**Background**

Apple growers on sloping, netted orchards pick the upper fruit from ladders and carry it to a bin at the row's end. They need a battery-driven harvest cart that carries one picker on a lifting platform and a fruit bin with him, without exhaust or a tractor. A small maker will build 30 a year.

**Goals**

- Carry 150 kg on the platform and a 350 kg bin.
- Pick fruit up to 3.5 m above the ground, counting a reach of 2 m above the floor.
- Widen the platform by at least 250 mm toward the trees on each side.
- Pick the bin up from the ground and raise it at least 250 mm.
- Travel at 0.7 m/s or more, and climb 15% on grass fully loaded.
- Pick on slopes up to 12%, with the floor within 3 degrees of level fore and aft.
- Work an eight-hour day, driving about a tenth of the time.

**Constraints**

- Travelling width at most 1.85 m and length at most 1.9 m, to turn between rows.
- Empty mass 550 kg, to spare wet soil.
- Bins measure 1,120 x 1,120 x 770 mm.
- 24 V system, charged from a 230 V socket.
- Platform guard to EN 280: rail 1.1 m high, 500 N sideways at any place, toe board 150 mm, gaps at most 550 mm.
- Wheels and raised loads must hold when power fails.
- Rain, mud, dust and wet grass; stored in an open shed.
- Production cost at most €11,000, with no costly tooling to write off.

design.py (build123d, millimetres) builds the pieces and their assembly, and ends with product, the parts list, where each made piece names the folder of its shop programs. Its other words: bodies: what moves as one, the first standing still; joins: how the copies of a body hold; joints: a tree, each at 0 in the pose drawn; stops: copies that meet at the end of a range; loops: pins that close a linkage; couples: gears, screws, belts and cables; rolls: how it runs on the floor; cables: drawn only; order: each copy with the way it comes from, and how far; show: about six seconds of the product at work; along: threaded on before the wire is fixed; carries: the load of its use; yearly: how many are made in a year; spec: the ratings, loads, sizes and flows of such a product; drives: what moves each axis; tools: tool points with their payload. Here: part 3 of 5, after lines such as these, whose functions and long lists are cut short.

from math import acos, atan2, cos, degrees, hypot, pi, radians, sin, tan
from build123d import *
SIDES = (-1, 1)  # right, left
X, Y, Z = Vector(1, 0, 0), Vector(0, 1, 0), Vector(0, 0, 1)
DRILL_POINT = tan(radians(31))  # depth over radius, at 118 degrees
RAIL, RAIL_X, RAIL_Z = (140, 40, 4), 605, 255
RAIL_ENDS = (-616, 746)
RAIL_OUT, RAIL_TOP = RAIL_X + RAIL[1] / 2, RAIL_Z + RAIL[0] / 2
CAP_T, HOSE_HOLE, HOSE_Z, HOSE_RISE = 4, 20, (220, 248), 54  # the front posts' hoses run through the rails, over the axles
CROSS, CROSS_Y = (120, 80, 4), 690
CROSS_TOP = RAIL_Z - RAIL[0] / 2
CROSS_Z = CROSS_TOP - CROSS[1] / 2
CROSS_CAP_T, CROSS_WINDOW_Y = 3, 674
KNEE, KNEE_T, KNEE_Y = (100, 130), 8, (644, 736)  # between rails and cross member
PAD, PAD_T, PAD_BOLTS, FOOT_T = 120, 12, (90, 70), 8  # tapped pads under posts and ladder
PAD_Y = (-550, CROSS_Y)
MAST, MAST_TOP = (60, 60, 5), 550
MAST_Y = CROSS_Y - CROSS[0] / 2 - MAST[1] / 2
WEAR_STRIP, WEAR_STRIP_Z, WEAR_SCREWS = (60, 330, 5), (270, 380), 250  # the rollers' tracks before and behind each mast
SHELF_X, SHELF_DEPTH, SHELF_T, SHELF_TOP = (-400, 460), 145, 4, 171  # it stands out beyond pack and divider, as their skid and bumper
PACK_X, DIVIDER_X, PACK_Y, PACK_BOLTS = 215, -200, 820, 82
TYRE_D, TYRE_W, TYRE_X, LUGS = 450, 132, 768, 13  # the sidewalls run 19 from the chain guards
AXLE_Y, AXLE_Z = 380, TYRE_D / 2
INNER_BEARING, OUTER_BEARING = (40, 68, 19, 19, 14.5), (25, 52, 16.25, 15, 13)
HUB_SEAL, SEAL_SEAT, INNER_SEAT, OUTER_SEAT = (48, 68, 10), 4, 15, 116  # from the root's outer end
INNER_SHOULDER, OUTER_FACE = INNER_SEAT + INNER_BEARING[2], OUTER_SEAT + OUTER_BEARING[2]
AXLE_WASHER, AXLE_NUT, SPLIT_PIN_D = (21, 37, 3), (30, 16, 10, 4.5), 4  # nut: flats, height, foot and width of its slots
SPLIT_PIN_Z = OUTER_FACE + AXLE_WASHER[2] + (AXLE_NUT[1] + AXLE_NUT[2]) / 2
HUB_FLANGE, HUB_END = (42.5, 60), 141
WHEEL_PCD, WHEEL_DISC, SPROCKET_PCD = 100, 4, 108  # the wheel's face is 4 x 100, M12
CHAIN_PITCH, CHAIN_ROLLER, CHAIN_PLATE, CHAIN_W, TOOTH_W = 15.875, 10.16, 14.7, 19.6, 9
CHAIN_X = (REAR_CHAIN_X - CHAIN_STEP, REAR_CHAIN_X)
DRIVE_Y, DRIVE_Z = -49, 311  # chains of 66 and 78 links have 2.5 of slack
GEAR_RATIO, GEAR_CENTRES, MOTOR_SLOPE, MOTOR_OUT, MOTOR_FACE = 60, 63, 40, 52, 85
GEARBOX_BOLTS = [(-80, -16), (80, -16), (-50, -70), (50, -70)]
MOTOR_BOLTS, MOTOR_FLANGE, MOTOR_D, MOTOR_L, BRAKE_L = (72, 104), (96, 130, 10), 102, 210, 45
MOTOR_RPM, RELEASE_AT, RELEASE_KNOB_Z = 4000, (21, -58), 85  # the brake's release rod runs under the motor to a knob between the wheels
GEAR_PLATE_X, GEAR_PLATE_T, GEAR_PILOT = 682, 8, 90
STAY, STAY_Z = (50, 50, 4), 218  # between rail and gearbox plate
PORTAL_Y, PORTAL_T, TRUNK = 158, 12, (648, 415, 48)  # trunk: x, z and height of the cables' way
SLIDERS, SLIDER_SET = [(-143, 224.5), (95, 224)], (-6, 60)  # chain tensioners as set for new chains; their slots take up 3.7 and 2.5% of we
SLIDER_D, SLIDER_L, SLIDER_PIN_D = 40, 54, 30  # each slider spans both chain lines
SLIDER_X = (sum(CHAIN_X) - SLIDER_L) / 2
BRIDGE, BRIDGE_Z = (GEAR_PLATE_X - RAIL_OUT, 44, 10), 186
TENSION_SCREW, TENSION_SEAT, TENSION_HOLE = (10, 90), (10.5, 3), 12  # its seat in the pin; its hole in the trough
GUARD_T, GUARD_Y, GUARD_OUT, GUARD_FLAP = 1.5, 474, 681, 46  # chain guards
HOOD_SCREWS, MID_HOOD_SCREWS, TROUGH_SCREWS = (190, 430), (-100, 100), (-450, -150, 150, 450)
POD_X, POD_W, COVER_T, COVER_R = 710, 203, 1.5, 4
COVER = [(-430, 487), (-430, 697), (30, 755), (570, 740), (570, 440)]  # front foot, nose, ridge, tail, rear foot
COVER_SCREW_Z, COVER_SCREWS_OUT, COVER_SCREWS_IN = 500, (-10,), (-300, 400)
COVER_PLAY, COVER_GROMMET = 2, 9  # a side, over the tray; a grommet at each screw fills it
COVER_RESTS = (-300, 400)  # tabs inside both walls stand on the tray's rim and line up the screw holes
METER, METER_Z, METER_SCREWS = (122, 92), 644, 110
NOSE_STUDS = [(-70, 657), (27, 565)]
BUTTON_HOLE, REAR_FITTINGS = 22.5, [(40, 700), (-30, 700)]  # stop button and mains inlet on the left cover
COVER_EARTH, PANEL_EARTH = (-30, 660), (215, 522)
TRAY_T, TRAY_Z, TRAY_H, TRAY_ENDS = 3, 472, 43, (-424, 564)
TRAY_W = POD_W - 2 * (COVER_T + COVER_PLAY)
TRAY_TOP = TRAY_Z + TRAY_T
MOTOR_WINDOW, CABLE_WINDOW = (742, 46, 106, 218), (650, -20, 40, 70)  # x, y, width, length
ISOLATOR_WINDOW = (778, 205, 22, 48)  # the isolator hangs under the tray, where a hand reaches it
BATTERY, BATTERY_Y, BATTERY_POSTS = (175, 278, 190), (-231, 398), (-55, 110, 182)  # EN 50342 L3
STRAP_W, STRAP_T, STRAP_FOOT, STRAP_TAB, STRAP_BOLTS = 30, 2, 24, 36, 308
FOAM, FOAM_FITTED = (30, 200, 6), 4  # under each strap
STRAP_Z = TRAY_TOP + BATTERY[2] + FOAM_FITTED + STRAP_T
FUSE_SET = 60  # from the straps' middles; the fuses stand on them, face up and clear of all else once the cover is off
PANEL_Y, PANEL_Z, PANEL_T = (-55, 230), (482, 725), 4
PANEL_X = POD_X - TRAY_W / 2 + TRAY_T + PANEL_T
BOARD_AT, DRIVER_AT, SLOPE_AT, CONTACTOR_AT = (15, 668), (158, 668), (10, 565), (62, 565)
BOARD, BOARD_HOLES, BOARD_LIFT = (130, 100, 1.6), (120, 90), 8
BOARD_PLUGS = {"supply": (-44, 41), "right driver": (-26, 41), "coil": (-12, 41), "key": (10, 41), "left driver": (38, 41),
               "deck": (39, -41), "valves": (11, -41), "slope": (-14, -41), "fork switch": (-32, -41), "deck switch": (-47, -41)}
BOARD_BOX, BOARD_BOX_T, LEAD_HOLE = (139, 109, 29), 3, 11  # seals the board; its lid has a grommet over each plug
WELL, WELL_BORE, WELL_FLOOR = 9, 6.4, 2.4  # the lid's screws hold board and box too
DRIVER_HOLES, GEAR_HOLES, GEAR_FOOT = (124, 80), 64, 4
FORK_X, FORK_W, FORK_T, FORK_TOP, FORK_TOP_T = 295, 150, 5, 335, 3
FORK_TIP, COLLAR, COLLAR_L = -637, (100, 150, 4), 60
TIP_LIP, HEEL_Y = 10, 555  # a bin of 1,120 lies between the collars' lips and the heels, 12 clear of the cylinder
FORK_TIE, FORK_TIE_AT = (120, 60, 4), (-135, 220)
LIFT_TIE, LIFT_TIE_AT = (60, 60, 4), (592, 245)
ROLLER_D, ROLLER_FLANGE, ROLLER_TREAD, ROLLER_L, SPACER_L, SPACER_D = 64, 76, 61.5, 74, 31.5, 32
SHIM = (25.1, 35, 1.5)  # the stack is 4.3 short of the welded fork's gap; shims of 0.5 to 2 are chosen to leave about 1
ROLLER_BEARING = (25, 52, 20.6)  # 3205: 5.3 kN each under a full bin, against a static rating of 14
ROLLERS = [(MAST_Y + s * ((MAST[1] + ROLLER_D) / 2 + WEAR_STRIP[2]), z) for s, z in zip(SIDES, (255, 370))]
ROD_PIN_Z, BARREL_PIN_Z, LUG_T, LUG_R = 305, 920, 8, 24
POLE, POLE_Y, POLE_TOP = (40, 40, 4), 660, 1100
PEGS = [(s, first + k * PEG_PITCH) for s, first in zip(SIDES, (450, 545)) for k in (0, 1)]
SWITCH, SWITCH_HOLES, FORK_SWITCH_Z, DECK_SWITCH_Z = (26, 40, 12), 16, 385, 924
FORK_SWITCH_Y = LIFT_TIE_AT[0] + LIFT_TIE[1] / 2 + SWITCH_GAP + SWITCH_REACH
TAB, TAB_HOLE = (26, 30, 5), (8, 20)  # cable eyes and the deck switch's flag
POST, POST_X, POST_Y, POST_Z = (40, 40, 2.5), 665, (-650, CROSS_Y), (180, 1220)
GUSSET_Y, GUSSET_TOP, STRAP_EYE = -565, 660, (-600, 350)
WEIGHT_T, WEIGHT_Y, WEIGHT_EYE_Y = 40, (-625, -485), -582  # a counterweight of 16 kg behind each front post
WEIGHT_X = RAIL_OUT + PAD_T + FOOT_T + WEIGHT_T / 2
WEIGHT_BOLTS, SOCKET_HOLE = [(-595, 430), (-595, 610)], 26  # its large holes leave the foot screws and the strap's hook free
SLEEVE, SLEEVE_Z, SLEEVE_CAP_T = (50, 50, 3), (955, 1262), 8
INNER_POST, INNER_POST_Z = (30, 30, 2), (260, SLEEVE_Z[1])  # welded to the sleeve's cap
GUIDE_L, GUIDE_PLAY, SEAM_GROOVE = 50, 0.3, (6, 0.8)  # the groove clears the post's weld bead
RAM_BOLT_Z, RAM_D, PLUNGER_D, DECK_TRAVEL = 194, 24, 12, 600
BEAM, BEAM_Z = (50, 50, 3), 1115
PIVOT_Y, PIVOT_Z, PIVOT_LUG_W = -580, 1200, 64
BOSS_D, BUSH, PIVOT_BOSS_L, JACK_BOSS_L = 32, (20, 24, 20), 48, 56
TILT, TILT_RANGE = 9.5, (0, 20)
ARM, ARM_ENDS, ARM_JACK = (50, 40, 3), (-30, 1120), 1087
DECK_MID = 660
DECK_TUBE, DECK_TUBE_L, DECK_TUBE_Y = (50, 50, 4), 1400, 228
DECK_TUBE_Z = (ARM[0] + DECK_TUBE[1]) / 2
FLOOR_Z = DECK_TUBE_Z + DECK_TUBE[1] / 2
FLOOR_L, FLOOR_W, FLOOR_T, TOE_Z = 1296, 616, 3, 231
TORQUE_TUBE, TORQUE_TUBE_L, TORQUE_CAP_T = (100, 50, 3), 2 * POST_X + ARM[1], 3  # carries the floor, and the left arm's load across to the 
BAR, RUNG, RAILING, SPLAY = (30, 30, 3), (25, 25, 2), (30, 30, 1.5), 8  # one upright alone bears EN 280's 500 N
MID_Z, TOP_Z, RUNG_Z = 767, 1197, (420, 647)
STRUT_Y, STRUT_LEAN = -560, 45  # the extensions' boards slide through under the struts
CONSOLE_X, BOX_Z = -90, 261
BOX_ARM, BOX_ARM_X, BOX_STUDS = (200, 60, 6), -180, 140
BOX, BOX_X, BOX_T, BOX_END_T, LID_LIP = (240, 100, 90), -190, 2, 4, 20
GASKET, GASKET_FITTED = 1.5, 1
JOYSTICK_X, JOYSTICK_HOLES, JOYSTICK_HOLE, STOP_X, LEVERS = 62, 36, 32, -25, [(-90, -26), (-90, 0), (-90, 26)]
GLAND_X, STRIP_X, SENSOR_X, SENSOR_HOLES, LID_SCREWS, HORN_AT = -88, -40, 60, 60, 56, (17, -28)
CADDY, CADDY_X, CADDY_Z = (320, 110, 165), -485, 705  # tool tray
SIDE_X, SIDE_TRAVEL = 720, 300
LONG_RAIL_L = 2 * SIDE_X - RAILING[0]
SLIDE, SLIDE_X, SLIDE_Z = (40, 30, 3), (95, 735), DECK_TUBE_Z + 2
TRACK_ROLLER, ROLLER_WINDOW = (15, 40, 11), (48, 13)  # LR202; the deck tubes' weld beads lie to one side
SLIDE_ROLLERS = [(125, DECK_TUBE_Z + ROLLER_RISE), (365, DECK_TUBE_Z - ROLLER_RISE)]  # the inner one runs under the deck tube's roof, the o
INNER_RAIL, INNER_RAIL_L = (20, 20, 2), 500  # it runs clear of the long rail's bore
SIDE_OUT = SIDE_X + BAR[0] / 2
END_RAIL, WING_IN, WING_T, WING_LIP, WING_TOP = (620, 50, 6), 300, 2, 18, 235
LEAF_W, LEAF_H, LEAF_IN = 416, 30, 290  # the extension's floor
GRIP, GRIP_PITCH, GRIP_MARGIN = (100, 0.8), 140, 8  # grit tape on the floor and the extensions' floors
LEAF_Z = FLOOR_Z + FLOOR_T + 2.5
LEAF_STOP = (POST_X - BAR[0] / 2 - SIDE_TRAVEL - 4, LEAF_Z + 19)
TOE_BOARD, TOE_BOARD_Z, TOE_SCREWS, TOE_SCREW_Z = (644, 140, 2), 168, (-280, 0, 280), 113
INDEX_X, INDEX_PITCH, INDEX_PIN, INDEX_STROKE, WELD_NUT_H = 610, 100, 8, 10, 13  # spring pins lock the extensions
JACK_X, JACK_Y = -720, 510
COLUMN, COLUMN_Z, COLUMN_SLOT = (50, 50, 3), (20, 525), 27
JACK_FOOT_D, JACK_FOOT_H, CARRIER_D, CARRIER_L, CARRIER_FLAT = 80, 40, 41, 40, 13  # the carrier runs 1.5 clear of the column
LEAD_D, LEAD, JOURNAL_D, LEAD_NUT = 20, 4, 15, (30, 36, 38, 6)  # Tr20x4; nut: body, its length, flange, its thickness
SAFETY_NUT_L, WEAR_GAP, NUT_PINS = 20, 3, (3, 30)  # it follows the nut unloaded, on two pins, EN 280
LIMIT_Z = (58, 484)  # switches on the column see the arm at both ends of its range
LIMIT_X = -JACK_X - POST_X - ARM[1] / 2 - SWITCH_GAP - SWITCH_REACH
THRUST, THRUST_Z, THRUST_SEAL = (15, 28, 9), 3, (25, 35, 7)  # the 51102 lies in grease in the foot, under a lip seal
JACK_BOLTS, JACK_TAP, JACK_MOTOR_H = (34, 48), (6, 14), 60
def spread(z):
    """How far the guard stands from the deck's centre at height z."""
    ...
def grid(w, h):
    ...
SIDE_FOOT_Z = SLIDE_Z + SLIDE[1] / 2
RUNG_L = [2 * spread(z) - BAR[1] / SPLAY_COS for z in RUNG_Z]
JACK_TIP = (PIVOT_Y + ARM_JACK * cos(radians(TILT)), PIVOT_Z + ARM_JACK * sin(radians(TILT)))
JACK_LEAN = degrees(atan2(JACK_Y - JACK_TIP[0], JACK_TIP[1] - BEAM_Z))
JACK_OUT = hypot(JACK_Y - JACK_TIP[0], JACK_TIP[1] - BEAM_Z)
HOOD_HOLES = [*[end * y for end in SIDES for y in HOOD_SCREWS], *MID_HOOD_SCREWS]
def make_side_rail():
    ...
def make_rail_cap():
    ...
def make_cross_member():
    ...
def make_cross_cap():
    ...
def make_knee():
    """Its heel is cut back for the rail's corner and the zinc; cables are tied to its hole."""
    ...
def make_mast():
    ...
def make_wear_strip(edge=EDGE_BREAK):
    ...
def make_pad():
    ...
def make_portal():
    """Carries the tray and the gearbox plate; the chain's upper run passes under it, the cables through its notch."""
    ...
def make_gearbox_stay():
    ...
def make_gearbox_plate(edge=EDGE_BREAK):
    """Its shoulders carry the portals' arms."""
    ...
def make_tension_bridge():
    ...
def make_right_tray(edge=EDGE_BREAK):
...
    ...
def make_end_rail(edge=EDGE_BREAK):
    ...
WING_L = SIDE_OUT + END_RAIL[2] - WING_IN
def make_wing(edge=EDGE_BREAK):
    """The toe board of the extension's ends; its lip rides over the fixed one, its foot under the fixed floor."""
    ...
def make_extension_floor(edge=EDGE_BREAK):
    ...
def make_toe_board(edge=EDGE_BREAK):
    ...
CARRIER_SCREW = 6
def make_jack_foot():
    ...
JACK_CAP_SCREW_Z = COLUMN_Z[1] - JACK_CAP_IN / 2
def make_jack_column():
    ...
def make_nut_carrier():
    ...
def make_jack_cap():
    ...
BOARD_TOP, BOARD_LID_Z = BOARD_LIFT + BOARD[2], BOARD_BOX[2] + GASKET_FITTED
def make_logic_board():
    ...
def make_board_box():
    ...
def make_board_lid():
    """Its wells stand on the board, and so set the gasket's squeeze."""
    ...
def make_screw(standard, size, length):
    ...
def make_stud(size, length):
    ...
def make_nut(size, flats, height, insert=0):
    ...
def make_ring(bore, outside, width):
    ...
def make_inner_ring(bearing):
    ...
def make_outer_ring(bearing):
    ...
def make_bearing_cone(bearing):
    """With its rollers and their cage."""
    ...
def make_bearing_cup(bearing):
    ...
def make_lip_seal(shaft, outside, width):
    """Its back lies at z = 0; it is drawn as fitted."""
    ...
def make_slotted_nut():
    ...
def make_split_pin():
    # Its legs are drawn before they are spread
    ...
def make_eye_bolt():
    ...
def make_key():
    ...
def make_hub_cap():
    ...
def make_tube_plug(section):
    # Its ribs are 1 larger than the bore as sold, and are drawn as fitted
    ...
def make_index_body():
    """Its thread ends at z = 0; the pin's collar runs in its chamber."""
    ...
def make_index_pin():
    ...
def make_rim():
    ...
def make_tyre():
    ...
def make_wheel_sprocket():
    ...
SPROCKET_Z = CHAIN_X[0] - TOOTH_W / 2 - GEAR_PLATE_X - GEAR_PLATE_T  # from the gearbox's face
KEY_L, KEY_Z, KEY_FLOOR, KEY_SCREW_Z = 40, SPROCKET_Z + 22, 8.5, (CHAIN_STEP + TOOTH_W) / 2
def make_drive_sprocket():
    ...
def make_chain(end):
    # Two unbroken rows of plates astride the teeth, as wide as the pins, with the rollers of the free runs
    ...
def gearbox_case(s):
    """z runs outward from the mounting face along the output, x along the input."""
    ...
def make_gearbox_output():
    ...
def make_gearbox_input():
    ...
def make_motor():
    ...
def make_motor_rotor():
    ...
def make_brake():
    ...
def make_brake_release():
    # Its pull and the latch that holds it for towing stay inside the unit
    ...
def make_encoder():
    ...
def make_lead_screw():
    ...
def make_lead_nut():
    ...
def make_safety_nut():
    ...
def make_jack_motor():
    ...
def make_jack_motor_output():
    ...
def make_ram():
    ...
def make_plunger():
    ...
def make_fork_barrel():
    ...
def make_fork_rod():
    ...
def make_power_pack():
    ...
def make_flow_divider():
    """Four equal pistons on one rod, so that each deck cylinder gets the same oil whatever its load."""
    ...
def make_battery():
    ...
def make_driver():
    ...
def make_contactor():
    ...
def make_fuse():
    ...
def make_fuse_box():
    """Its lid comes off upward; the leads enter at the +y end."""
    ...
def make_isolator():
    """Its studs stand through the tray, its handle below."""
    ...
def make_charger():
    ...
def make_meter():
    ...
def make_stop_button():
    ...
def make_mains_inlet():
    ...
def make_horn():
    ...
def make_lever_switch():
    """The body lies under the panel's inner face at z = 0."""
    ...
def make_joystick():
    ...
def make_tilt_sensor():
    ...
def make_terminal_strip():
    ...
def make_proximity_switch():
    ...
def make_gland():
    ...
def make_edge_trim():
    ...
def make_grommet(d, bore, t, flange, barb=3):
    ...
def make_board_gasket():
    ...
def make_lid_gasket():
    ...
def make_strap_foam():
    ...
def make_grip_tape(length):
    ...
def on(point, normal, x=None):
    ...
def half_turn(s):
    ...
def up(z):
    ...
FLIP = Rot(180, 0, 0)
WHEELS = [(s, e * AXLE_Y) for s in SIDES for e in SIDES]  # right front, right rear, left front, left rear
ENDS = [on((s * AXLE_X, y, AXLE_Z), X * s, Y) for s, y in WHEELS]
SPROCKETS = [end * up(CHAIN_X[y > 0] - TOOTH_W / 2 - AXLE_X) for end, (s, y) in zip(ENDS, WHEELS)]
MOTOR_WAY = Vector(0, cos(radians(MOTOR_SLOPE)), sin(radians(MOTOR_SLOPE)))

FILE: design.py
GEARBOXES = [on((s * (GEAR_PLATE_X + GEAR_PLATE_T), DRIVE_Y, DRIVE_Z), X * s, MOTOR_WAY) for s in SIDES]
MOTORS = [on((box * Pos(MOTOR_FACE, s * GEAR_CENTRES, MOTOR_OUT)).position, MOTOR_WAY, -X) for s, box in zip(SIDES, GEARBOXES)]
TENSIONERS = [(s, end, x, y, z) for s in SIDES for end, x, (y, z) in zip(SIDES, CHAIN_X, SLIDERS)]
SLIDER_AXES = [on((s * SLIDER_X, y, z), X * s, -Z) for s, end, x, y, z in TENSIONERS]
TENSION_TIP = SLIDER_PIN_D / 2 - TENSION_SEAT[1] - (TENSION_SEAT[0] - TENSION_SCREW[0]) / 2 * DRILL_POINT  # under the pin's axis
PADS = [*[on((s * RAIL_OUT, y, RAIL_Z), X * s, Y) for s in SIDES for y in PAD_Y], Pos(0, CROSS_Y, CROSS_TOP)]
PAD_SCREWS = [pad * Pos(x, y, PAD_T + FOOT_T) for pad in PADS for x, y in grid(*PAD_BOLTS)]
POSTS = [Pos(s * POST_X, y, 0) * Rot(0, 0, 90 * s if y < 0 else 0) for s in SIDES for y in POST_Y]  # the ports face inward at the front, backward at the rear
BATTERIES = [Pos(s * POD_X, y, TRAY_TOP) for s in SIDES for y in BATTERY_Y]  # in both pods the plus posts are toward the front
STRAPS = [Pos(s * POD_X, y, TRAY_TOP) * half_turn(end) for s in SIDES for end, y in zip(SIDES, BATTERY_Y)]
FUSE_Y = [y - end * FUSE_SET for end, y in zip(SIDES, BATTERY_Y)]  # the blade fuses in front, the main fuse by the pack's plus post
FUSE_SEATS = [Pos(s * POD_X, y, STRAP_Z) for s in SIDES for y in FUSE_Y]
WEAR_STRIPS = [on((s * FORK_X, MAST_Y + e * MAST[1] / 2, z), Y * e, X) for s in SIDES for e, z in zip(SIDES, WEAR_STRIP_Z)]
ROLLER_AXES = [on((s * FORK_X, y, z), X * s) for s in SIDES for y, z in ROLLERS]
CYLINDER_PINS = [on((-POLE[0] / 2 - LUG_T, LIFT_TIE_AT[0], z), X) for z in (ROD_PIN_Z, BARREL_PIN_Z)]
PIVOT_PINS = [on((s * (POST_X + BEAM[1] / 2 + LUG_T), PIVOT_Y, PIVOT_Z), X * -s) for s in SIDES]
PIVOT_BOSSES = [on((s * POST_X - PIVOT_BOSS_L / 2, PIVOT_Y, PIVOT_Z), X) for s in SIDES]
JACK_BOSSES = [on((-POST_X - JACK_BOSS_L / 2, y, z), X) for y, z in ((JACK_Y, BEAM_Z), JACK_TIP)]
KEEPERS = [*[axis * FLIP * up(ROLLER_PIN[-1][1] - FORK_W / 2) for axis in ROLLER_AXES], *[p * up(CYLINDER_PIN[-1][1]) for p in CYLINDER_PINS],
           *[p * up(PIVOT_PIN[-1][1]) for p in PIVOT_PINS], *[boss * up(JACK_BOSS_L + 0.5) for boss in JACK_BOSSES]]
CROSS_ENDS = [on((s * RAIL_OUT, CROSS_WINDOW_Y, CROSS_Z), X * s, Z * -s) for s in SIDES]
GUARD_SCREWS = [place for s in SIDES for place in (*[half_turn(s) * Pos(RAIL_X, y, RAIL_TOP + GUARD_T) for y in HOOD_HOLES],
                                                   *[Pos(s * RAIL_X, y, CROSS_TOP - GUARD_T) * FLIP for y in TROUGH_SCREWS])]
TRAY_NUTS = [place for s in SIDES for place in (
    *[Pos(s * POD_X, y + e * STRAP_BOLTS / 2, TRAY_Z) * FLIP for y in BATTERY_Y for e in SIDES],
    *[on((s * (POD_X + wall * (TRAY_W / 2 - TRAY_T)), y, COVER_SCREW_Z), X * -s * wall) for wall, places in zip(SIDES, (COVER_SCREWS_IN, COVER_SCREWS_OUT)) for y in places])]
EARTH_STUD = on((POD_X + COVER_EARTH[0], COVER[-1][0], COVER_EARTH[1]), -Y)
PACK, FLOW_DIVIDER = Pos(PACK_X, PACK_Y, SHELF_TOP), Pos(DIVIDER_X, PACK_Y, SHELF_TOP)
ISOLATORS = [Pos(s * ISOLATOR_WINDOW[0], ISOLATOR_WINDOW[1], TRAY_Z) * FLIP for s in SIDES]
RESTS = [on((s * (POD_X + wall * (POD_W / 2 - COVER_T)), y, TRAY_Z + TRAY_H), X * -s * wall, Y * -s * wall) for s in SIDES for wall in SIDES for y in COVER_RESTS]
METER_SEAT = on((POD_X, COVER[0][0], METER_Z), -Y, X)
REAR_SEATS = [on((POD_X + x, COVER[-1][0], z), Y) for x, z in REAR_FITTINGS]
COVER_STUDS = [on((x - POD_X, COVER[0][0], z), -Y) for x, z in NOSE_STUDS]
OUTER_SCREWS, INNER_SCREWS = [[on((s * (POD_X + wall * (POD_W / 2 - COVER_T)), y, COVER_SCREW_Z), X * s * wall) for s in SIDES for y in places]
                              for wall, places in ((1, COVER_SCREWS_OUT), (-1, COVER_SCREWS_IN))]
WEIGHT_SEATS = [on((s * (WEIGHT_X + WEIGHT_T / 2), y, z), X * s) for s in SIDES for y, z in WEIGHT_BOLTS]
DECK = Pos(0, PIVOT_Y, PIVOT_Z) * Rot(TILT, 0, 0)
CAGE = DECK * Pos(0, DECK_MID, 0)
WINGS = [CAGE * half_turn(s) for s in SIDES]
JACK = Pos(JACK_X, JACK_Y, BEAM_Z) * Rot(JACK_LEAN, 0, 0)
SWITCHES = [on((-POST_X, POST_Y[1] - POST[1] / 2, DECK_SWITCH_Z), -Y, X), on((POLE[0] / 2, FORK_SWITCH_Y, FORK_SWITCH_Z), X, Z),
            *[JACK * on((LIMIT_X, -COLUMN[1] / 2, z), -Y, -Z) for z in LIMIT_Z]]
SLIDE_AXES = [side * on((x, e * DECK_TUBE_Y, z), -Y * e) for side in WINGS for e in SIDES for x, z in SLIDE_ROLLERS]
UPPER_FOOT = MID_Z + RAILING[1] / 2


def upright(x, end, z):
    return Pos(x, end * spread(z), z) * half_turn(end) * Rot(-SPLAY, 0, 0)


def panel_seat(s, at):
    return on((s * PANEL_X, *at), X * s, Y * s)


CONSOLE = CAGE * upright(CONSOLE_X, 1, UPPER_FOOT)
CASE = CONSOLE * Pos(BOX_X - CONSOLE_X, -(BAR[1] + BOX[1]) / 2 - BOX_ARM[2], BOX_Z - BOX[2] / 2)
LID = CASE * up(BOX[2] + GASKET_FITTED)
CASE_STUDS = [CASE * on((s * BOX_STUDS / 2, BOX[1] / 2 - BOX_T, BOX[2] / 2), Y) for s in SIDES]
FLOOR_STUDS = [CASE * Pos(x, y, 0) for s in SIDES for x, y in ((SENSOR_X + s * SENSOR_HOLES / 2, 0), (STRIP_X, s * SENSOR_HOLES / 2))]
BEAM_EYES, DECK_EYE = (-648, (30, 220)), (ARM[1] / 2 - POST_X, 330)
CABLE_EYES = [*[on((BEAM_EYES[0] - TAB[2] / 2, y, BEAM_Z - BEAM[0] / 2), X, -Y) for y in BEAM_EYES[1]],
              CAGE * on((*DECK_EYE, 0), Z, -Y)]
TOOL_TRAY = CAGE * Pos(CADDY_X, spread(MID_Z) + (RAILING[0] + CADDY[1]) / 2, CADDY_Z)
INDEXES = [CAGE * Pos(s * INDEX_X, -spread(TOP_Z), TOP_Z - RAILING[1] / 2) * FLIP for s in SIDES]
LEAF_STOPS = [wing * on((LEAF_STOP[0], LEAF_W / 2, LEAF_STOP[1]), Y) for wing in WINGS]
CONTACTOR_SEATS = [panel_seat(s, CONTACTOR_AT) for s in SIDES]
LOGIC, SLOPE_SEAT = panel_seat(-1, BOARD_AT), panel_seat(-1, SLOPE_AT) * Rot(0, 0, 90)
LID_SEATS = [LID * Pos(x, y, BOX_T) for x, y in ((STOP_X, 0), HORN_AT)]


if __name__ == "__main__":
    side_rail, rail_cap, bridge, mast, pad, portal = make_side_rail(), make_rail_cap(), make_tension_bridge(), make_mast(), make_pad(), make_portal()
    gearbox_plate, panel, battery, strap, edge_trim = make_gearbox_plate(), make_panel(), make_battery(), make_battery_strap(), make_edge_trim()
    axle, hub, sprocket_spacer, wheel_sprocket, hub_cap = make_axle(), make_hub(), make_sprocket_spacer(), make_wheel_sprocket(), make_hub_cap()
    big_inner, big_outer, hub_seal = make_bearing_cone(INNER_BEARING), make_bearing_cup(INNER_BEARING), make_lip_seal(*HUB_SEAL)
    small_inner, small_outer = make_bearing_cone(OUTER_BEARING), make_bearing_cup(OUTER_BEARING)
    axle_washer, axle_nut, split_pin, shim = make_ring(*AXLE_WASHER), make_slotted_nut(), make_split_pin(), make_ring(*SHIM)
    weight, eye_bolt, floor_tape, leaf_tape = make_front_weight(), make_eye_bolt(), make_grip_tape(FLOOR_L), make_grip_tape(SIDE_OUT - LEAF_IN)
    wide_inner, wide_outer = make_inner_ring(ROLLER_BEARING), make_outer_ring(ROLLER_BEARING)
    track_inner, track_outer, slide_pin, slide_bush = make_inner_ring(TRACK_ROLLER), make_outer_ring(TRACK_ROLLER), make_slide_pin(), make_slide_bush()
    stay, wear_strip, torque_cap, fuse_box, inclinometer = make_gearbox_stay(), make_wear_strip(), make_torque_cap(), make_fuse_box(), make_tilt_sensor()
    rim, tyre, drive_sprocket, key, slider = make_rim(), make_tyre(), make_drive_sprocket(), make_key(), make_chain_slider()
    front_chain, rear_chain, gear_output, gear_input = make_chain(-1), make_chain(1), make_gearbox_output(), make_gearbox_input()
    slider_pin, middle_hood, trough, right_hand_hood, left_hand_hood = make_slider_pin(), make_middle_hood(), make_chain_trough(), make_right_hand_hood(), make_left_hand_hood()

    cross_cap, knee, tab, strap_foam, index_body, index_pin = make_cross_cap(), make_knee(), make_tab(), make_strap_foam(), make_index_body(), make_index_pin()
    motor, rotor, brake, release, encoder = make_motor(), make_motor_rotor(), make_brake(), make_brake_release(), make_encoder()
    outer_wall, inner_wall = make_outer_wall(), make_inner_wall()
    fork_side, fork_top, fork_collar, rod_lug, barrel_lug = make_fork_side(), make_fork_top(), make_fork_collar(), make_rod_lug(), make_barrel_lug()
    roller, roller_spacer, roller_pin, cylinder_pin, pivot_pin = make_roller(), make_roller_spacer(), make_roller_pin(), make_cylinder_pin(), make_pivot_pin()
    peg, post, foot_plate, gusset, inner_post = make_peg(), make_post(), make_foot_plate(), make_gusset(), make_inner_post()
    shoe, collar, ram, plunger, sleeve, sleeve_cap = make_guide_shoe(), make_guide_collar(), make_ram(), make_plunger(), make_sleeve(), make_sleeve_cap()
    pivot_lug, pivot_boss, jack_boss, bush = make_pivot_lug(), make_pivot_boss(), make_jack_boss(), make_ring(BUSH[0], BUSH[1] + 0.05, BUSH[2])
    deck_tube, lower_upright, side_upright, upper_upright = make_deck_tube(), make_lower_upright(), make_side_upright(), make_upper_upright()
    strut, long_rail, tray_side, box_side = make_strut(), make_long_rail(), make_tool_tray_side(), make_control_box_end()
    slide_tube, inner_rail, side_mid_rail, side_top_rail = make_slide_tube(), make_inner_rail(), make_side_mid_rail(), make_side_top_rail()
    lower_rung, upper_rung, end_rail, wing, leaf, toe_board = make_lower_rung(), make_upper_rung(), make_end_rail(), make_wing(), make_extension_floor(), make_toe_board()
    rail_plug, slide_plug, tray_nut, weld_nut = make_tube_plug(RAILING), make_tube_plug(SLIDE), make_nut(6, 11, 5), make_nut(16, 24, WELD_NUT_H)
    driver, contactor, fuse, isolator, stop_button = make_driver(), make_contactor(), make_fuse(), make_isolator(), make_stop_button()
    lever, lever_nut, ring_nut, proximity = make_lever_switch(), make_nut(12, 14, 3), make_nut(22, 27, 6), make_proximity_switch()
    stud_4, stud_6, mast_plug, arm_plug = make_stud(4, 12), make_stud(6, 16), make_tube_plug(MAST), make_tube_plug(ARM)
    grommet, lead_grommet = make_grommet(HOSE_HOLE, 11, CAP_T, 26), make_grommet(LEAD_HOLE, 8, BOARD_BOX_T, 13.5)
    cover_grommet = make_grommet(COVER_GROMMET, 6.2, COVER_T, 14, COVER_PLAY)
    washer_3, washer_10, keeper = make_ring(3.2, 7, 0.5), make_ring(10.5, 20, 2), make_ring(11, 34, 3)
    sunk_5x10, tension_screw, plain_nut_10 = make_screw("ISO10642", 5, 10), make_screw("ISO4026", *TENSION_SCREW), make_nut(10, 16, 8.4)
    nut_4, nut_6, nut_8, nut_10 = make_nut(4, 7, 3.2, 1.8), make_nut(6, 10, 5.2, 1.8), make_nut(8, 13, 6.8, 2.4), make_nut(10, 16, 8.4, 3)
    m12x20, m10x16, m10x20, m10x25, m10x65 = [make_screw("ISO4017", *size) for size in ((12, 20), (10, 16), (10, 20), (10, 25), (10, 65))]
    cap_8x20, cap_8x25, cap_8x50, cap_6x70, cap_4x8 = [make_screw("ISO4762", *size) for size in ((8, 20), (8, 25), (8, 50), (6, 70), (4, 8))]
    button_10x25, button_10x50, button_8x12, button_8x25 = [make_screw("ISO7380", *size) for size in ((10, 25), (10, 50), (8, 12), (8, 25))]
    button_6x8, button_6x10, button_6x14 = [make_screw("ISO7380", 6, length) for length in (8, 10, 14)]
    pan_4x6, pan_4x8, pan_4x10, pan_4x12, pan_4x16 = [make_screw("ISO7045", 4, length) for length in (6, 8, 10, 12, 16)]
    pan_3x8, pan_3x16 = [make_screw("ISO7045", 3, length) for length in (8, 16)]
    set_4x4, set_6x12 = make_screw("ISO4026", 4, 4), make_screw("ISO4026", 6, 12)

    assembly = Compound(children=[
        Pos(0, CROSS_Y, CROSS_Z) * make_cross_member(),  # Cross member-1
        *[Pos(s * RAIL_X, 0, RAIL_Z) * side_rail for s in SIDES],  # Side rail
        *[Pos(s * RAIL_X, y + e * CAP_T / 2, RAIL_Z) * rail_cap for s in SIDES for e, y in zip(SIDES, RAIL_ENDS)],  # Rail cap
        *[on((s * RAIL_X, y, z), Y * e) * grommet for s in SIDES for e, y in zip(SIDES, RAIL_ENDS) for z in HOSE_Z],  # Hose grommet
        *[end * cross_cap for end in CROSS_ENDS],  # Cross cap
        *[Pos(s * (RAIL_OUT - RAIL[1]), y, CROSS_TOP) * half_turn(s) * knee for s in SIDES for y in KNEE_Y],  # Knee
        *[Pos(s * FORK_X, MAST_Y, 0) * mast for s in SIDES],  # Mast
        *[Pos(s * FORK_X, MAST_Y, MAST_TOP) * mast_plug for s in SIDES],  # Mast plug
        *[place * wear_strip for place in WEAR_STRIPS],  # Wear strip
        *[place * Pos(0, e * WEAR_SCREWS / 2, WEAR_STRIP[2]) * sunk_5x10 for place in WEAR_STRIPS for e in SIDES],  # Wear strip screw
        *[place * pad for place in PADS],  # Pad
        *[Pos(0, e * PORTAL_Y, 0) * half_turn(s) * portal for s in SIDES for e in SIDES],  # Portal
        *[up(STAY_Z) * half_turn(s) * stay for s in SIDES],  # Gearbox stay
        *[Pos(s * (GEAR_PLATE_X + GEAR_PLATE_T / 2), 0, 0) * gearbox_plate for s in SIDES],  # Gearbox plate
        *[Pos(s * (RAIL_OUT + BRIDGE[0] / 2), y, BRIDGE_Z) * half_turn(s * end) * bridge for s, end, x, y, z in TENSIONERS],  # Tension bridge
        Pos(-POD_X, 0, TRAY_Z) * make_right_tray(),  # Right tray-1
        Pos(POD_X, 0, TRAY_Z) * make_left_tray(),  # Left tray-1
        *[place * tray_nut for place in TRAY_NUTS],  # Tray nut
        *[Pos(s * (PANEL_X - PANEL_T / 2), 0, 0) * panel for s in SIDES],  # Panel
        up(SHELF_TOP - SHELF_T) * make_shelf(),  # Shelf-1

        *[end * axle for end in ENDS],  # Axle
        *[end * hub for end in ENDS],  # Hub
        *[end * up(SEAL_SEAT) * hub_seal for end in ENDS],  # Hub seal
        *[end * up(INNER_SEAT) * big_inner for end in ENDS],  # Inboard bearing inner ring
        *[end * up(INNER_SEAT) * big_outer for end in ENDS],  # Inboard bearing outer ring
        *[end * up(OUTER_FACE) * FLIP * small_inner for end in ENDS],  # Outboard bearing inner ring
        *[end * up(OUTER_FACE) * FLIP * small_outer for end in ENDS],  # Outboard bearing outer ring
        *[end * up(OUTER_FACE) * axle_washer for end in ENDS],  # Axle washer
        *[end * up(OUTER_FACE + AXLE_WASHER[2]) * axle_nut for end in ENDS],  # Axle nut
        *[end * up(SPLIT_PIN_Z) * split_pin for end in ENDS],  # Split pin
        *[end * up(HUB_END) * hub_cap for end in ENDS],  # Hub cap
        *[place * wheel_sprocket for place in SPROCKETS],  # Wheel sprocket
        *[place * up(TOOTH_W) * sprocket_spacer for place in SPROCKETS[::2]],  # Sprocket spacer
        *[place * spot * FLIP * button_10x50 for place in SPROCKETS[::2] for spot in PolarLocations(SPROCKET_PCD / 2, 4, 45)],  # Long sprocket screw
        *[place * spot * FLIP * button_10x25 for place in SPROCKETS[1::2] for spot in PolarLocations(SPROCKET_PCD / 2, 4, 45)],  # Short sprocket screw
        *[end * up(HUB_FLANGE[1]) * rim for end in ENDS],  # Rim
        *[on((s * TYRE_X, y, AXLE_Z), -X, Y) * tyre for s, y in WHEELS],  # Tyre
        *[end * up(HUB_FLANGE[1] + WHEEL_DISC) * spot * m12x20 for end in ENDS for spot in PolarLocations(WHEEL_PCD / 2, 4)],  # Wheel bolt

        GEARBOXES[0] * gearbox_case(-1),  # Right gearbox-1
        GEARBOXES[1] * gearbox_case(1),  # Left gearbox-1
        *[box * gear_output for box in GEARBOXES],  # Gearbox output
        *[seat * gear_input for seat in MOTORS],  # Gearbox input
        *[box * Pos(x, s * y, 10) * cap_8x20 for s, box in zip(SIDES, GEARBOXES) for x, y in GEARBOX_BOLTS],  # Gearbox screw
        *[box * Pos(KEY_FLOOR, 0, KEY_Z) * key for box in GEARBOXES],  # Key
        *[box * up(SPROCKET_Z) * drive_sprocket for box in GEARBOXES],  # Drive sprocket
        *[box * on((KEY_FLOOR + 7 + 12, 0, SPROCKET_Z + KEY_SCREW_Z), X) * set_6x12 for box in GEARBOXES],  # Key screw
        *[seat * motor for seat in MOTORS],  # Motor
        *[seat * rotor for seat in MOTORS],  # Motor rotor
        *[seat * up(MOTOR_L) * brake for seat in MOTORS],  # Brake
        *[seat * Pos(*RELEASE_AT, RELEASE_KNOB_Z) * release for seat in MOTORS],  # Brake release
        *[seat * up(MOTOR_L + BRAKE_L) * encoder for seat in MOTORS],  # Encoder
        *[seat * Pos(x, y, MOTOR_FLANGE[2]) * cap_8x20 for seat in MOTORS for x, y in grid(*MOTOR_BOLTS)],  # Motor screw
        *[Pos(s * CHAIN_X[0], 0, 0) * front_chain for s in SIDES],  # Front chain
        *[Pos(s * CHAIN_X[1], 0, 0) * rear_chain for s in SIDES],  # Rear chain
        *[axis * slider_pin for axis in SLIDER_AXES],  # Slider pin
        *[axis * turn * slider for axis, turn in zip(SLIDER_AXES, 2 * [Location(), up(SLIDER_L) * FLIP])],  # Chain slider
        *[axis * up(SLIDER_PIN[-1][1] + GEAR_PLATE_T) * washer_10 for axis in SLIDER_AXES],  # Slider washer
        *[axis * up(SLIDER_PIN[-1][1] + GEAR_PLATE_T + 2) * m10x25 for axis in SLIDER_AXES],  # Slider screw
        *[Pos(s * x, y, z - TENSION_TIP - TENSION_SCREW[1]) * FLIP * tension_screw for s, end, x, y, z in TENSIONERS],  # Tension screw
        *[Pos(s * x, y, BRIDGE_Z) * FLIP * plain_nut_10 for s, end, x, y, z in TENSIONERS],  # Tension nut
        *[half_turn(s) * right_hand_hood for s in SIDES],  # Right-hand hood
        *[half_turn(s) * left_hand_hood for s in SIDES],  # Left-hand hood
        *[half_turn(s) * middle_hood for s in SIDES],  # Middle hood
        *[half_turn(s) * trough for s in SIDES],  # Chain trough
        *[place * pan_4x6 for place in GUARD_SCREWS],  # Guard screw

        *[place * battery for place in BATTERIES],  # Battery
        *[place * strap for place in STRAPS],  # Battery strap
        *[place * up(BATTERY[2] + FOAM_FITTED - FOAM[2]) * strap_foam for place in BATTERIES],  # Strap foam
        *[place * Pos(0, e * STRAP_BOLTS / 2, STRAP_T) * button_6x10 for place in BATTERIES for e in SIDES],  # Strap screw
        *[place * edge_trim for place in (*[Pos(s * CABLE_WINDOW[0], CABLE_WINDOW[1], TRAY_Z) for s in SIDES], *CROSS_ENDS)],  # Edge trim
        *[panel_seat(s, DRIVER_AT) * driver for s in SIDES],  # Motor driver
        *[panel_seat(s, DRIVER_AT) * Pos(x, y, GEAR_FOOT) * cap_4x8 for s in SIDES for x, y in grid(*DRIVER_HOLES)],  # Driver screw
        *[seat * contactor for seat in CONTACTOR_SEATS],  # Contactor
        *[seat * Pos(0, e * GEAR_HOLES / 2, GEAR_FOOT) * cap_4x8 for seat in CONTACTOR_SEATS for e in SIDES],  # Switchgear screw
        *[seat * fuse_box for seat in FUSE_SEATS[0::2]],  # Fuse box
        *[seat * fuse for seat in FUSE_SEATS[1::2]],  # Fuse
        *[seat * Pos(0, e * GEAR_HOLES / 2, -STRAP_T) * stud_4 for seat in FUSE_SEATS for e in SIDES],  # Fuse stud
        *[seat * Pos(0, e * GEAR_HOLES / 2, GEAR_FOOT) * nut_4 for seat in FUSE_SEATS for e in SIDES],  # Fuse nut
        *[seat * isolator for seat in ISOLATORS],  # Isolator
        *[seat * Pos(0, e * GEAR_HOLES / 2, GEAR_FOOT) * cap_4x8 for seat in ISOLATORS for e in SIDES],  # Isolator screw
        SLOPE_SEAT * inclinometer,  # Slope sensor-1
        *[SLOPE_SEAT * Pos(e * SENSOR_HOLES / 2, 0, GEAR_FOOT) * cap_4x8 for e in SIDES],  # Slope sensor screw
        LOGIC * make_board_box(),  # Board box-1
        LOGIC * up(BOARD_LIFT) * make_logic_board(),  # Logic board-1
        LOGIC * make_board_lid(),  # Board lid-1
        LOGIC * up(BOARD_LID_Z - GASKET) * make_board_gasket(),  # Board gasket-1
        *[LOGIC * Pos(x, y, BOARD_LID_Z) * lead_grommet for x, y in BOARD_PLUGS.values()],  # Lead grommet
        *[LOGIC * Pos(x, y, BOARD_TOP + WELL_FLOOR) * pan_3x16 for x, y in grid(*BOARD_HOLES)],  # Board screw
        panel_seat(1, BOARD_AT) * make_charger(),  # Charger-1
        *[panel_seat(1, BOARD_AT) * Pos(x, y, GEAR_FOOT + 1) * pan_3x8 for x, y in grid(*BOARD_HOLES)],  # Charger screw
        panel_seat(1, PANEL_EARTH) * pan_4x6,  # Earth screw-1

        Pos(-POD_X, 0, 0) * make_right_cover(),  # Right cover-1
        Pos(POD_X, 0, 0) * make_left_cover(),  # Left cover-1
        *[Pos(s * (POD_X + (POD_W - COVER_T) / 2), 0, 0) * outer_wall for s in SIDES],  # Outer wall
        *[Pos(s * (POD_X - (POD_W - COVER_T) / 2), 0, 0) * inner_wall for s in SIDES],  # Inner wall
        *[place * tab for place in RESTS],  # Cover rest
        *[place * cover_grommet for place in OUTER_SCREWS],  # Outer cover grommet
        *[place * cover_grommet for place in INNER_SCREWS],  # Inner cover grommet
        *[place * up(COVER_T + 2) * button_6x14 for place in OUTER_SCREWS],  # Outer cover screw
        *[place * up(COVER_T + 2) * button_6x14 for place in INNER_SCREWS],  # Inner cover screw
        *[place * button_8x12 for place in COVER_STUDS],  # Cover stud
        *[place * FLIP * up(COVER_T) * nut_8 for place in COVER_STUDS],  # Cover stud nut
        METER_SEAT * make_meter(),  # Meter-1
        *[METER_SEAT * Pos(e * METER_SCREWS / 2, 0, 6) * pan_4x16 for e in SIDES],  # Meter screw
        *[METER_SEAT * Pos(e * METER_SCREWS / 2, 0, -COVER_T) * FLIP * nut_4 for e in SIDES],  # Meter nut
        EARTH_STUD * stud_4,  # Earth stud-1
        EARTH_STUD * up(COVER_T) * nut_4,  # Earth nut-1
        *[seat * stop_button for seat in (REAR_SEATS[0], LID_SEATS[0])],  # Stop button
        REAR_SEATS[1] * make_mains_inlet(),  # Mains inlet-1
        *[seat * FLIP * up(t) * ring_nut for seats, t in ((REAR_SEATS, COVER_T), (LID_SEATS, BOX_T)) for seat in seats],  # Ring nut

        *[Pos(s * FORK_X + e * (FORK_W - FORK_T) / 2, 0, 0) * fork_side for s in SIDES for e in SIDES],  # Fork side
        *[Pos(s * FORK_X, 0, FORK_TOP - FORK_TOP_T) * fork_top for s in SIDES],  # Fork top
        *[Pos(s * FORK_X, FORK_TIP, FORK_TOP + TIP_LIP - COLLAR[0] / 2) * fork_collar for s in SIDES],  # Fork collar
        Pos(0, *FORK_TIE_AT) * make_fork_tie(),  # Fork tie-1
        Pos(0, *LIFT_TIE_AT) * make_lift_tie(),  # Lift tie-1
        *[Pos(s * (POLE[0] + LUG_T) / 2, LIFT_TIE_AT[0], ROD_PIN_Z) * rod_lug for s in SIDES],  # Rod lug
        *[axis * roller for axis in ROLLER_AXES],  # Roller
        *[axis * turn * up(SPACER_L / 2) * wide_inner for axis in ROLLER_AXES for turn in (Location(), FLIP)],  # Roller bearing inner ring
        *[axis * turn * up(SPACER_L / 2) * wide_outer for axis in ROLLER_AXES for turn in (Location(), FLIP)],  # Roller bearing outer ring
        *[axis * up(k * (SPACER_L + ROLLER_BEARING[2]) - SPACER_L / 2) * roller_spacer for axis in ROLLER_AXES for k in (0, 1, -1)],  # Roller spacer
        *[axis * turn * up(1.5 * SPACER_L + ROLLER_BEARING[2]) * shim for axis in ROLLER_AXES for turn in (Location(), FLIP)],  # Roller shim
        *[axis * up(FORK_W / 2) * FLIP * roller_pin for axis in ROLLER_AXES],  # Roller pin
        *[place * cylinder_pin for place in CYLINDER_PINS],  # Cylinder pin
        *[place * pivot_pin for place in PIVOT_PINS],  # Pivot pin
        *[place * keeper for place in KEEPERS],  # Keeper washer
        *[place * up(3) * m10x20 for place in KEEPERS],  # Keeper screw
        Pos(0, LIFT_TIE_AT[0], 0) * make_fork_barrel(),  # Fork cylinder-1
        Pos(0, LIFT_TIE_AT[0], 0) * make_fork_rod(),  # Fork cylinder rod-1
        PACK * make_power_pack(),  # Power pack-1
        FLOW_DIVIDER * make_flow_divider(),  # Flow divider-1
        *[PACK * Pos(0, e * PACK_BOLTS / 2, -SHELF_T) * FLIP * m10x16 for e in SIDES],  # Pack screw
        *[FLOW_DIVIDER * Pos(0, e * PACK_BOLTS / 2, -SHELF_T) * FLIP * m10x16 for e in SIDES],  # Divider screw

        Pos(0, POLE_Y, 0) * make_ladder_pole(),  # Ladder pole-1
        Pos(0, POLE_Y, POLE_TOP) * make_tube_plug(POLE),  # Pole plug-1
        *[Pos(s * POLE[0] / 2, POLE_Y, z) * half_turn(s) * peg for s, z in PEGS],  # Peg
        *[Pos(s * (POLE[0] + LUG_T) / 2, LIFT_TIE_AT[0], BARREL_PIN_Z) * Rot(90, 0, 0) * barrel_lug for s in SIDES],  # Barrel lug
        *[PADS[k] * up(PAD_T) * foot_plate for k in (1, 3, 4)],  # Foot plate
        *[Pos(s * (RAIL_OUT + PAD_T + FOOT_T / 2), 0, 0) * gusset for s in SIDES],  # Gusset
        *[place * washer_10 for place in PAD_SCREWS],  # Foot washer
        *[place * up(2) * m10x20 for place in PAD_SCREWS],  # Foot screw
        *[Pos(s * WEIGHT_X, 0, 0) * weight for s in SIDES],  # Front weight
        *[place * m10x65 for place in WEIGHT_SEATS],  # Weight bolt
        *[place * FLIP * up(WEIGHT_T + FOOT_T) * nut_10 for place in WEIGHT_SEATS],  # Weight nut
        *[Pos(s * WEIGHT_X, WEIGHT_EYE_Y, GUSSET_TOP) * eye_bolt for s in SIDES],  # Eye bolt
        *[place * post for place in POSTS],  # Post
        *[place * ram for place in POSTS],  # Deck cylinder
        *[place * plunger for place in POSTS],  # Deck cylinder plunger
        *[place * on((0, -POST[1] / 2, RAM_BOLT_Z), -Y) * cap_8x50 for place in POSTS],  # Cylinder bolt
        *[place * on((0, POST[1] / 2, RAM_BOLT_Z), Y) * nut_8 for place in POSTS],  # Cylinder nut
        *[place * inner_post for place in POSTS],  # Inner post
        *[place * up(INNER_POST_Z[0]) * shoe for place in POSTS],  # Guide shoe
        *[place * on((0, -INNER_POST[1] / 2 - 2, SHOE_SCREW_Z), -Y) * set_4x4 for place in POSTS],  # Shoe screw
        *[place * up(POST_Z[1] - GUIDE_L) * collar for place in POSTS],  # Guide collar
        *[place * on((0, -POST[1] / 2, COLLAR_SCREW_Z), -Y) * set_4x4 for place in POSTS],  # Collar screw
        *[seat * proximity for seat in SWITCHES],  # Proximity switch
        *[seat * Pos(e * SWITCH_HOLES / 2, 0, SWITCH[2]) * washer_3 for seat in SWITCHES for e in SIDES],  # Switch washer
        *[seat * Pos(e * SWITCH_HOLES / 2, 0, SWITCH[2] + 0.5) * pan_3x16 for seat in SWITCHES for e in SIDES],  # Switch screw

        *[place * sleeve for place in POSTS],  # Sleeve
        *[place * up(SLEEVE_Z[1]) * sleeve_cap for place in POSTS],  # Sleeve cap
        *[place * up(SLEEVE_Z[1] + SLEEVE_CAP_T) * button_8x25 for place in POSTS],  # Plunger screw
        POSTS[1] * Pos(0, -SLEEVE[1] / 2, SLEEVE_Z[0]) * half_turn(-1) * tab,  # Switch flag-1
        *[place * tab for place in CABLE_EYES],  # Cable eye
        Pos(-POST_X, 0, BEAM_Z) * make_right_beam(),  # Right beam-1
        Pos(POST_X, 0, BEAM_Z) * make_left_beam(),  # Left beam-1
        *[Pos(s * POST_X + e * (BEAM[1] + LUG_T) / 2, PIVOT_Y, PIVOT_Z) * pivot_lug for s in SIDES for e in SIDES],  # Pivot lug
        *[place * pivot_boss for place in PIVOT_BOSSES],  # Pivot boss
        *[place * jack_boss for place in JACK_BOSSES],  # Jack boss
        *[place * up(z) * bush for place in PIVOT_BOSSES for z in (0, PIVOT_BOSS_L - BUSH[2])],  # Pivot bush
        *[place * up(z) * bush for place in JACK_BOSSES for z in (0, JACK_BOSS_L - BUSH[2])],  # Jack bush

        DECK * Pos(-POST_X, 0, 0) * make_right_arm(),  # Right arm-1
        DECK * Pos(POST_X, 0, 0) * make_left_arm(),  # Left arm-1
        *[DECK * on((s * POST_X, y, 0), Y * e, Z) * arm_plug for s in SIDES for e, y in zip(SIDES, ARM_ENDS)],  # Arm plug
        *[CAGE * Pos(0, e * DECK_TUBE_Y, DECK_TUBE_Z) * deck_tube for e in SIDES],  # Deck tube
        CAGE * up(DECK_TUBE_Z) * make_torque_tube(),  # Torque tube-1
        *[CAGE * on((s * TORQUE_TUBE_L / 2, 0, DECK_TUBE_Z), X * s, Y) * torque_cap for s in SIDES],  # Torque cap
        CAGE * up(FLOOR_Z) * make_floor(),  # Floor-1
        *[CAGE * up(FLOOR_Z + FLOOR_T) * place * floor_tape for place in GridLocations(0, GRIP_PITCH, 1, 4)],  # Floor tape
        *[CAGE * upright(s * POST_X, e, FLOOR_Z) * lower_upright for e in SIDES for s in SIDES],  # Lower upright
        *[CAGE * upright(s * POST_X, e, UPPER_FOOT) * upper_upright for e in SIDES for s in SIDES],  # Upper upright
        *[CAGE * Pos(0, e * spread(z), z) * long_rail for e, z in ((-1, MID_Z), (1, MID_Z), (1, TOP_Z))],  # Long rail
        CAGE * Pos(0, -spread(TOP_Z), TOP_Z) * make_index_rail(),  # Index rail-1
        *[place * weld_nut for place in INDEXES],  # Weld nut
        *[place * index_body for place in INDEXES],  # Index body
        *[place * index_pin for place in INDEXES],  # Index pin
        *[CAGE * Pos(s * POST_X, STRUT_Y, ARM[0] / 2) * Rot(-STRUT_LEAN, 0, 0) * strut for s in SIDES],  # Strut
        CONSOLE * upper_upright,  # Console bar-1

        CONSOLE * Pos(BOX_ARM_X - CONSOLE_X, -BAR[1] / 2, BOX_Z) * make_box_arm(),  # Box arm-1
        TOOL_TRAY * make_tool_tray(),  # Tool tray-1
        *[TOOL_TRAY * Pos(0, e * (CADDY[1] - BOX_T) / 2, 0) * tray_side for e in SIDES],  # Tool tray side

        CASE * make_control_box(),  # Control box-1
        *[CASE * Pos(s * (BOX[0] - BOX_END_T) / 2, 0, 0) * box_side for s in SIDES],  # Control box end
        *[place * stud_6 for place in CASE_STUDS],  # Box stud
        *[place * up(BOX_T + BOX_ARM[2]) * nut_6 for place in CASE_STUDS],  # Box nut
        CASE * Pos(GLAND_X, 0, 0) * FLIP * make_gland(),  # Gland-1
        CASE * Pos(GLAND_X, 0, BOX_T) * make_nut(16, 24, 8),  # Gland nut-1
        CASE * Pos(SENSOR_X, 0, BOX_T) * inclinometer,  # Tilt sensor-1
        CASE * Pos(STRIP_X, 0, BOX_T) * make_terminal_strip(),  # Terminal strip-1
        *[place * stud_4 for place in FLOOR_STUDS],  # Sensor stud
        *[place * up(BOX_T + GEAR_FOOT) * nut_4 for place in FLOOR_STUDS],  # Sensor nut
        LID * make_control_lid(),  # Control lid-1
        LID * up(-GASKET) * make_lid_gasket(),  # Lid gasket-1
        *[CASE * on((s * (BOX[0] / 2 + 0.2 + BOX_T), e * LID_SCREWS / 2, LID_SCREW_Z), X * s) * pan_4x8 for s in SIDES for e in SIDES],  # Lid screw
        LID * Pos(JOYSTICK_X, 0, 0) * make_joystick(),  # Joystick-1
        *[LID * Pos(JOYSTICK_X + x, y, BOX_T) * pan_4x10 for x, y in grid(JOYSTICK_HOLES, JOYSTICK_HOLES)],  # Joystick screw
        *[LID * Pos(x, y, 0) * lever for x, y in LEVERS],  # Lever switch
        *[LID * Pos(x, y, BOX_T) * lever_nut for x, y in LEVERS],  # Lever nut
        LID_SEATS[1] * make_horn(),  # Horn-1

        *[side * Pos(0, e * DECK_TUBE_Y, SLIDE_Z) * slide_tube for side in WINGS for e in SIDES],  # Slide tube
        *[side * on((SLIDE_X[1], e * DECK_TUBE_Y, SLIDE_Z), X, Y) * slide_plug for side in WINGS for e in SIDES],  # Slide plug
        *[axis * up(-SLIDE[0] / 2) * slide_pin for axis in SLIDE_AXES],  # Slide pin
        *[axis * up(SLIDE[0] / 2) * FLIP * slide_bush for axis in SLIDE_AXES],  # Slide bush
        *[axis * up(-TRACK_ROLLER[2] / 2) * track_inner for axis in SLIDE_AXES],  # Slide roller inner ring
        *[axis * up(-TRACK_ROLLER[2] / 2) * track_outer for axis in SLIDE_AXES],  # Slide roller
        *[side * upright(SIDE_X, e, SIDE_FOOT_Z) * side_upright for side in WINGS for e in SIDES],  # Side upright
        *[side * upright(SIDE_X, e, UPPER_FOOT) * upper_upright for side in WINGS for e in SIDES],  # Side upper upright
        *[side * Pos(SIDE_X, 0, MID_Z) * side_mid_rail for side in WINGS],  # Side mid rail
        *[side * Pos(SIDE_X, 0, TOP_Z) * side_top_rail for side in WINGS],  # Side top rail
        *[side * on((SIDE_X, e * side_rail_half(z), z), Y * e, X) * rail_plug for side in WINGS for e in SIDES for z in (MID_Z, TOP_Z)],  # Rail plug
        *[side * Pos(LONG_RAIL_L / 2 - INNER_RAIL_L, e * spread(z), z) * inner_rail for side in WINGS for e in SIDES for z in (MID_Z, TOP_Z)],  # Inner rail
        *[side * Pos(SIDE_X, -RUNG_L[0] / 2, RUNG_Z[0]) * Rot(-90, 0, 0) * lower_rung for side in WINGS],  # Lower rung
        *[side * Pos(SIDE_X, -RUNG_L[1] / 2, RUNG_Z[1]) * Rot(-90, 0, 0) * upper_rung for side in WINGS],  # Upper rung
        *[side * Pos(SIDE_OUT, 0, LEAF_Z) * end_rail for side in WINGS],  # End rail
        *[side * Pos(WING_IN + WING_L / 2, e * END_RAIL[0] / 2, 0) * half_turn(e) * wing for side in WINGS for e in SIDES],  # Wing
        *[side * up(LEAF_Z) * leaf for side in WINGS],  # Extension floor
        *[side * Pos((LEAF_IN + SIDE_OUT) / 2, k * GRIP_PITCH, LEAF_Z + FLOOR_T) * leaf_tape for side in WINGS for k in (-1, 0, 1)],  # Extension tape
        *[place * up(-FLOOR_T) * FLIP * cap_8x25 for place in LEAF_STOPS],  # Stop screw
        *[place * nut_8 for place in LEAF_STOPS],  # Stop nut
        *[side * Pos(SIDE_OUT + END_RAIL[2], 0, TOE_BOARD_Z) * toe_board for side in WINGS],  # Toe board
        *[side * on((SIDE_OUT + END_RAIL[2] + TOE_BOARD[2], y, TOE_SCREW_Z), X) * button_6x8 for side in WINGS for y in TOE_SCREWS],  # Toe board screw

        JACK * make_jack_foot(),  # Jack foot-1
        JACK * make_jack_column(),  # Jack column-1
        JACK * up(THRUST_Z) * make_ring(THRUST[0] + 1, THRUST[1], THRUST[2] / 2),  # Thrust bearing housing washer-1
        JACK * up(THRUST_Z + THRUST[2] / 2) * make_ring(*THRUST[:2], THRUST[2] / 2),  # Thrust bearing shaft washer-1
        JACK * up(JACK_FOOT_H / 2) * FLIP * make_lip_seal(*THRUST_SEAL),  # Thrust seal-1
        JACK * make_lead_screw(),  # Lead screw-1
        JACK * up(JACK_OUT - CARRIER_FLAT) * make_lead_nut(),  # Lead nut-1
        JACK * up(JACK_OUT - CARRIER_FLAT - LEAD_NUT[3] - WEAR_GAP) * make_safety_nut(),  # Safety nut-1
        JACK * up(JACK_OUT) * make_nut_carrier(),  # Nut carrier-1
        JACK * on((-CARRIER_L / 2, 0, JACK_OUT), -X) * make_screw("ISO4026", CARRIER_SCREW, 5),  # Carrier screw-1
        JACK * up(COLUMN_Z[1]) * make_jack_cap(),  # Jack cap-1
        *[JACK * on((0, e * COLUMN[1] / 2, JACK_CAP_SCREW_Z), Y * e) * pan_4x12 for e in SIDES],  # Jack cap screw
        JACK * up(-JACK_FOOT_H / 2) * make_jack_motor(),  # Jack motor-1
        JACK * up(-JACK_FOOT_H / 2) * make_jack_motor_output(),  # Jack motor output-1
        *[JACK * Pos(x, y, -JACK_FOOT_H / 2 - JACK_MOTOR_H) * FLIP * cap_6x70 for x, y in grid(*JACK_BOLTS)],  # Jack motor screw
    ])


# The product

def c(piece, *numbers):
    return [f"{piece}-{k}" for k in numbers]


def nth(piece, k, per=1):
    """The copies of a piece that belong to the k-th side, corner or unit."""
    return c(piece, *range(k * per + 1, (k + 1) * per + 1))
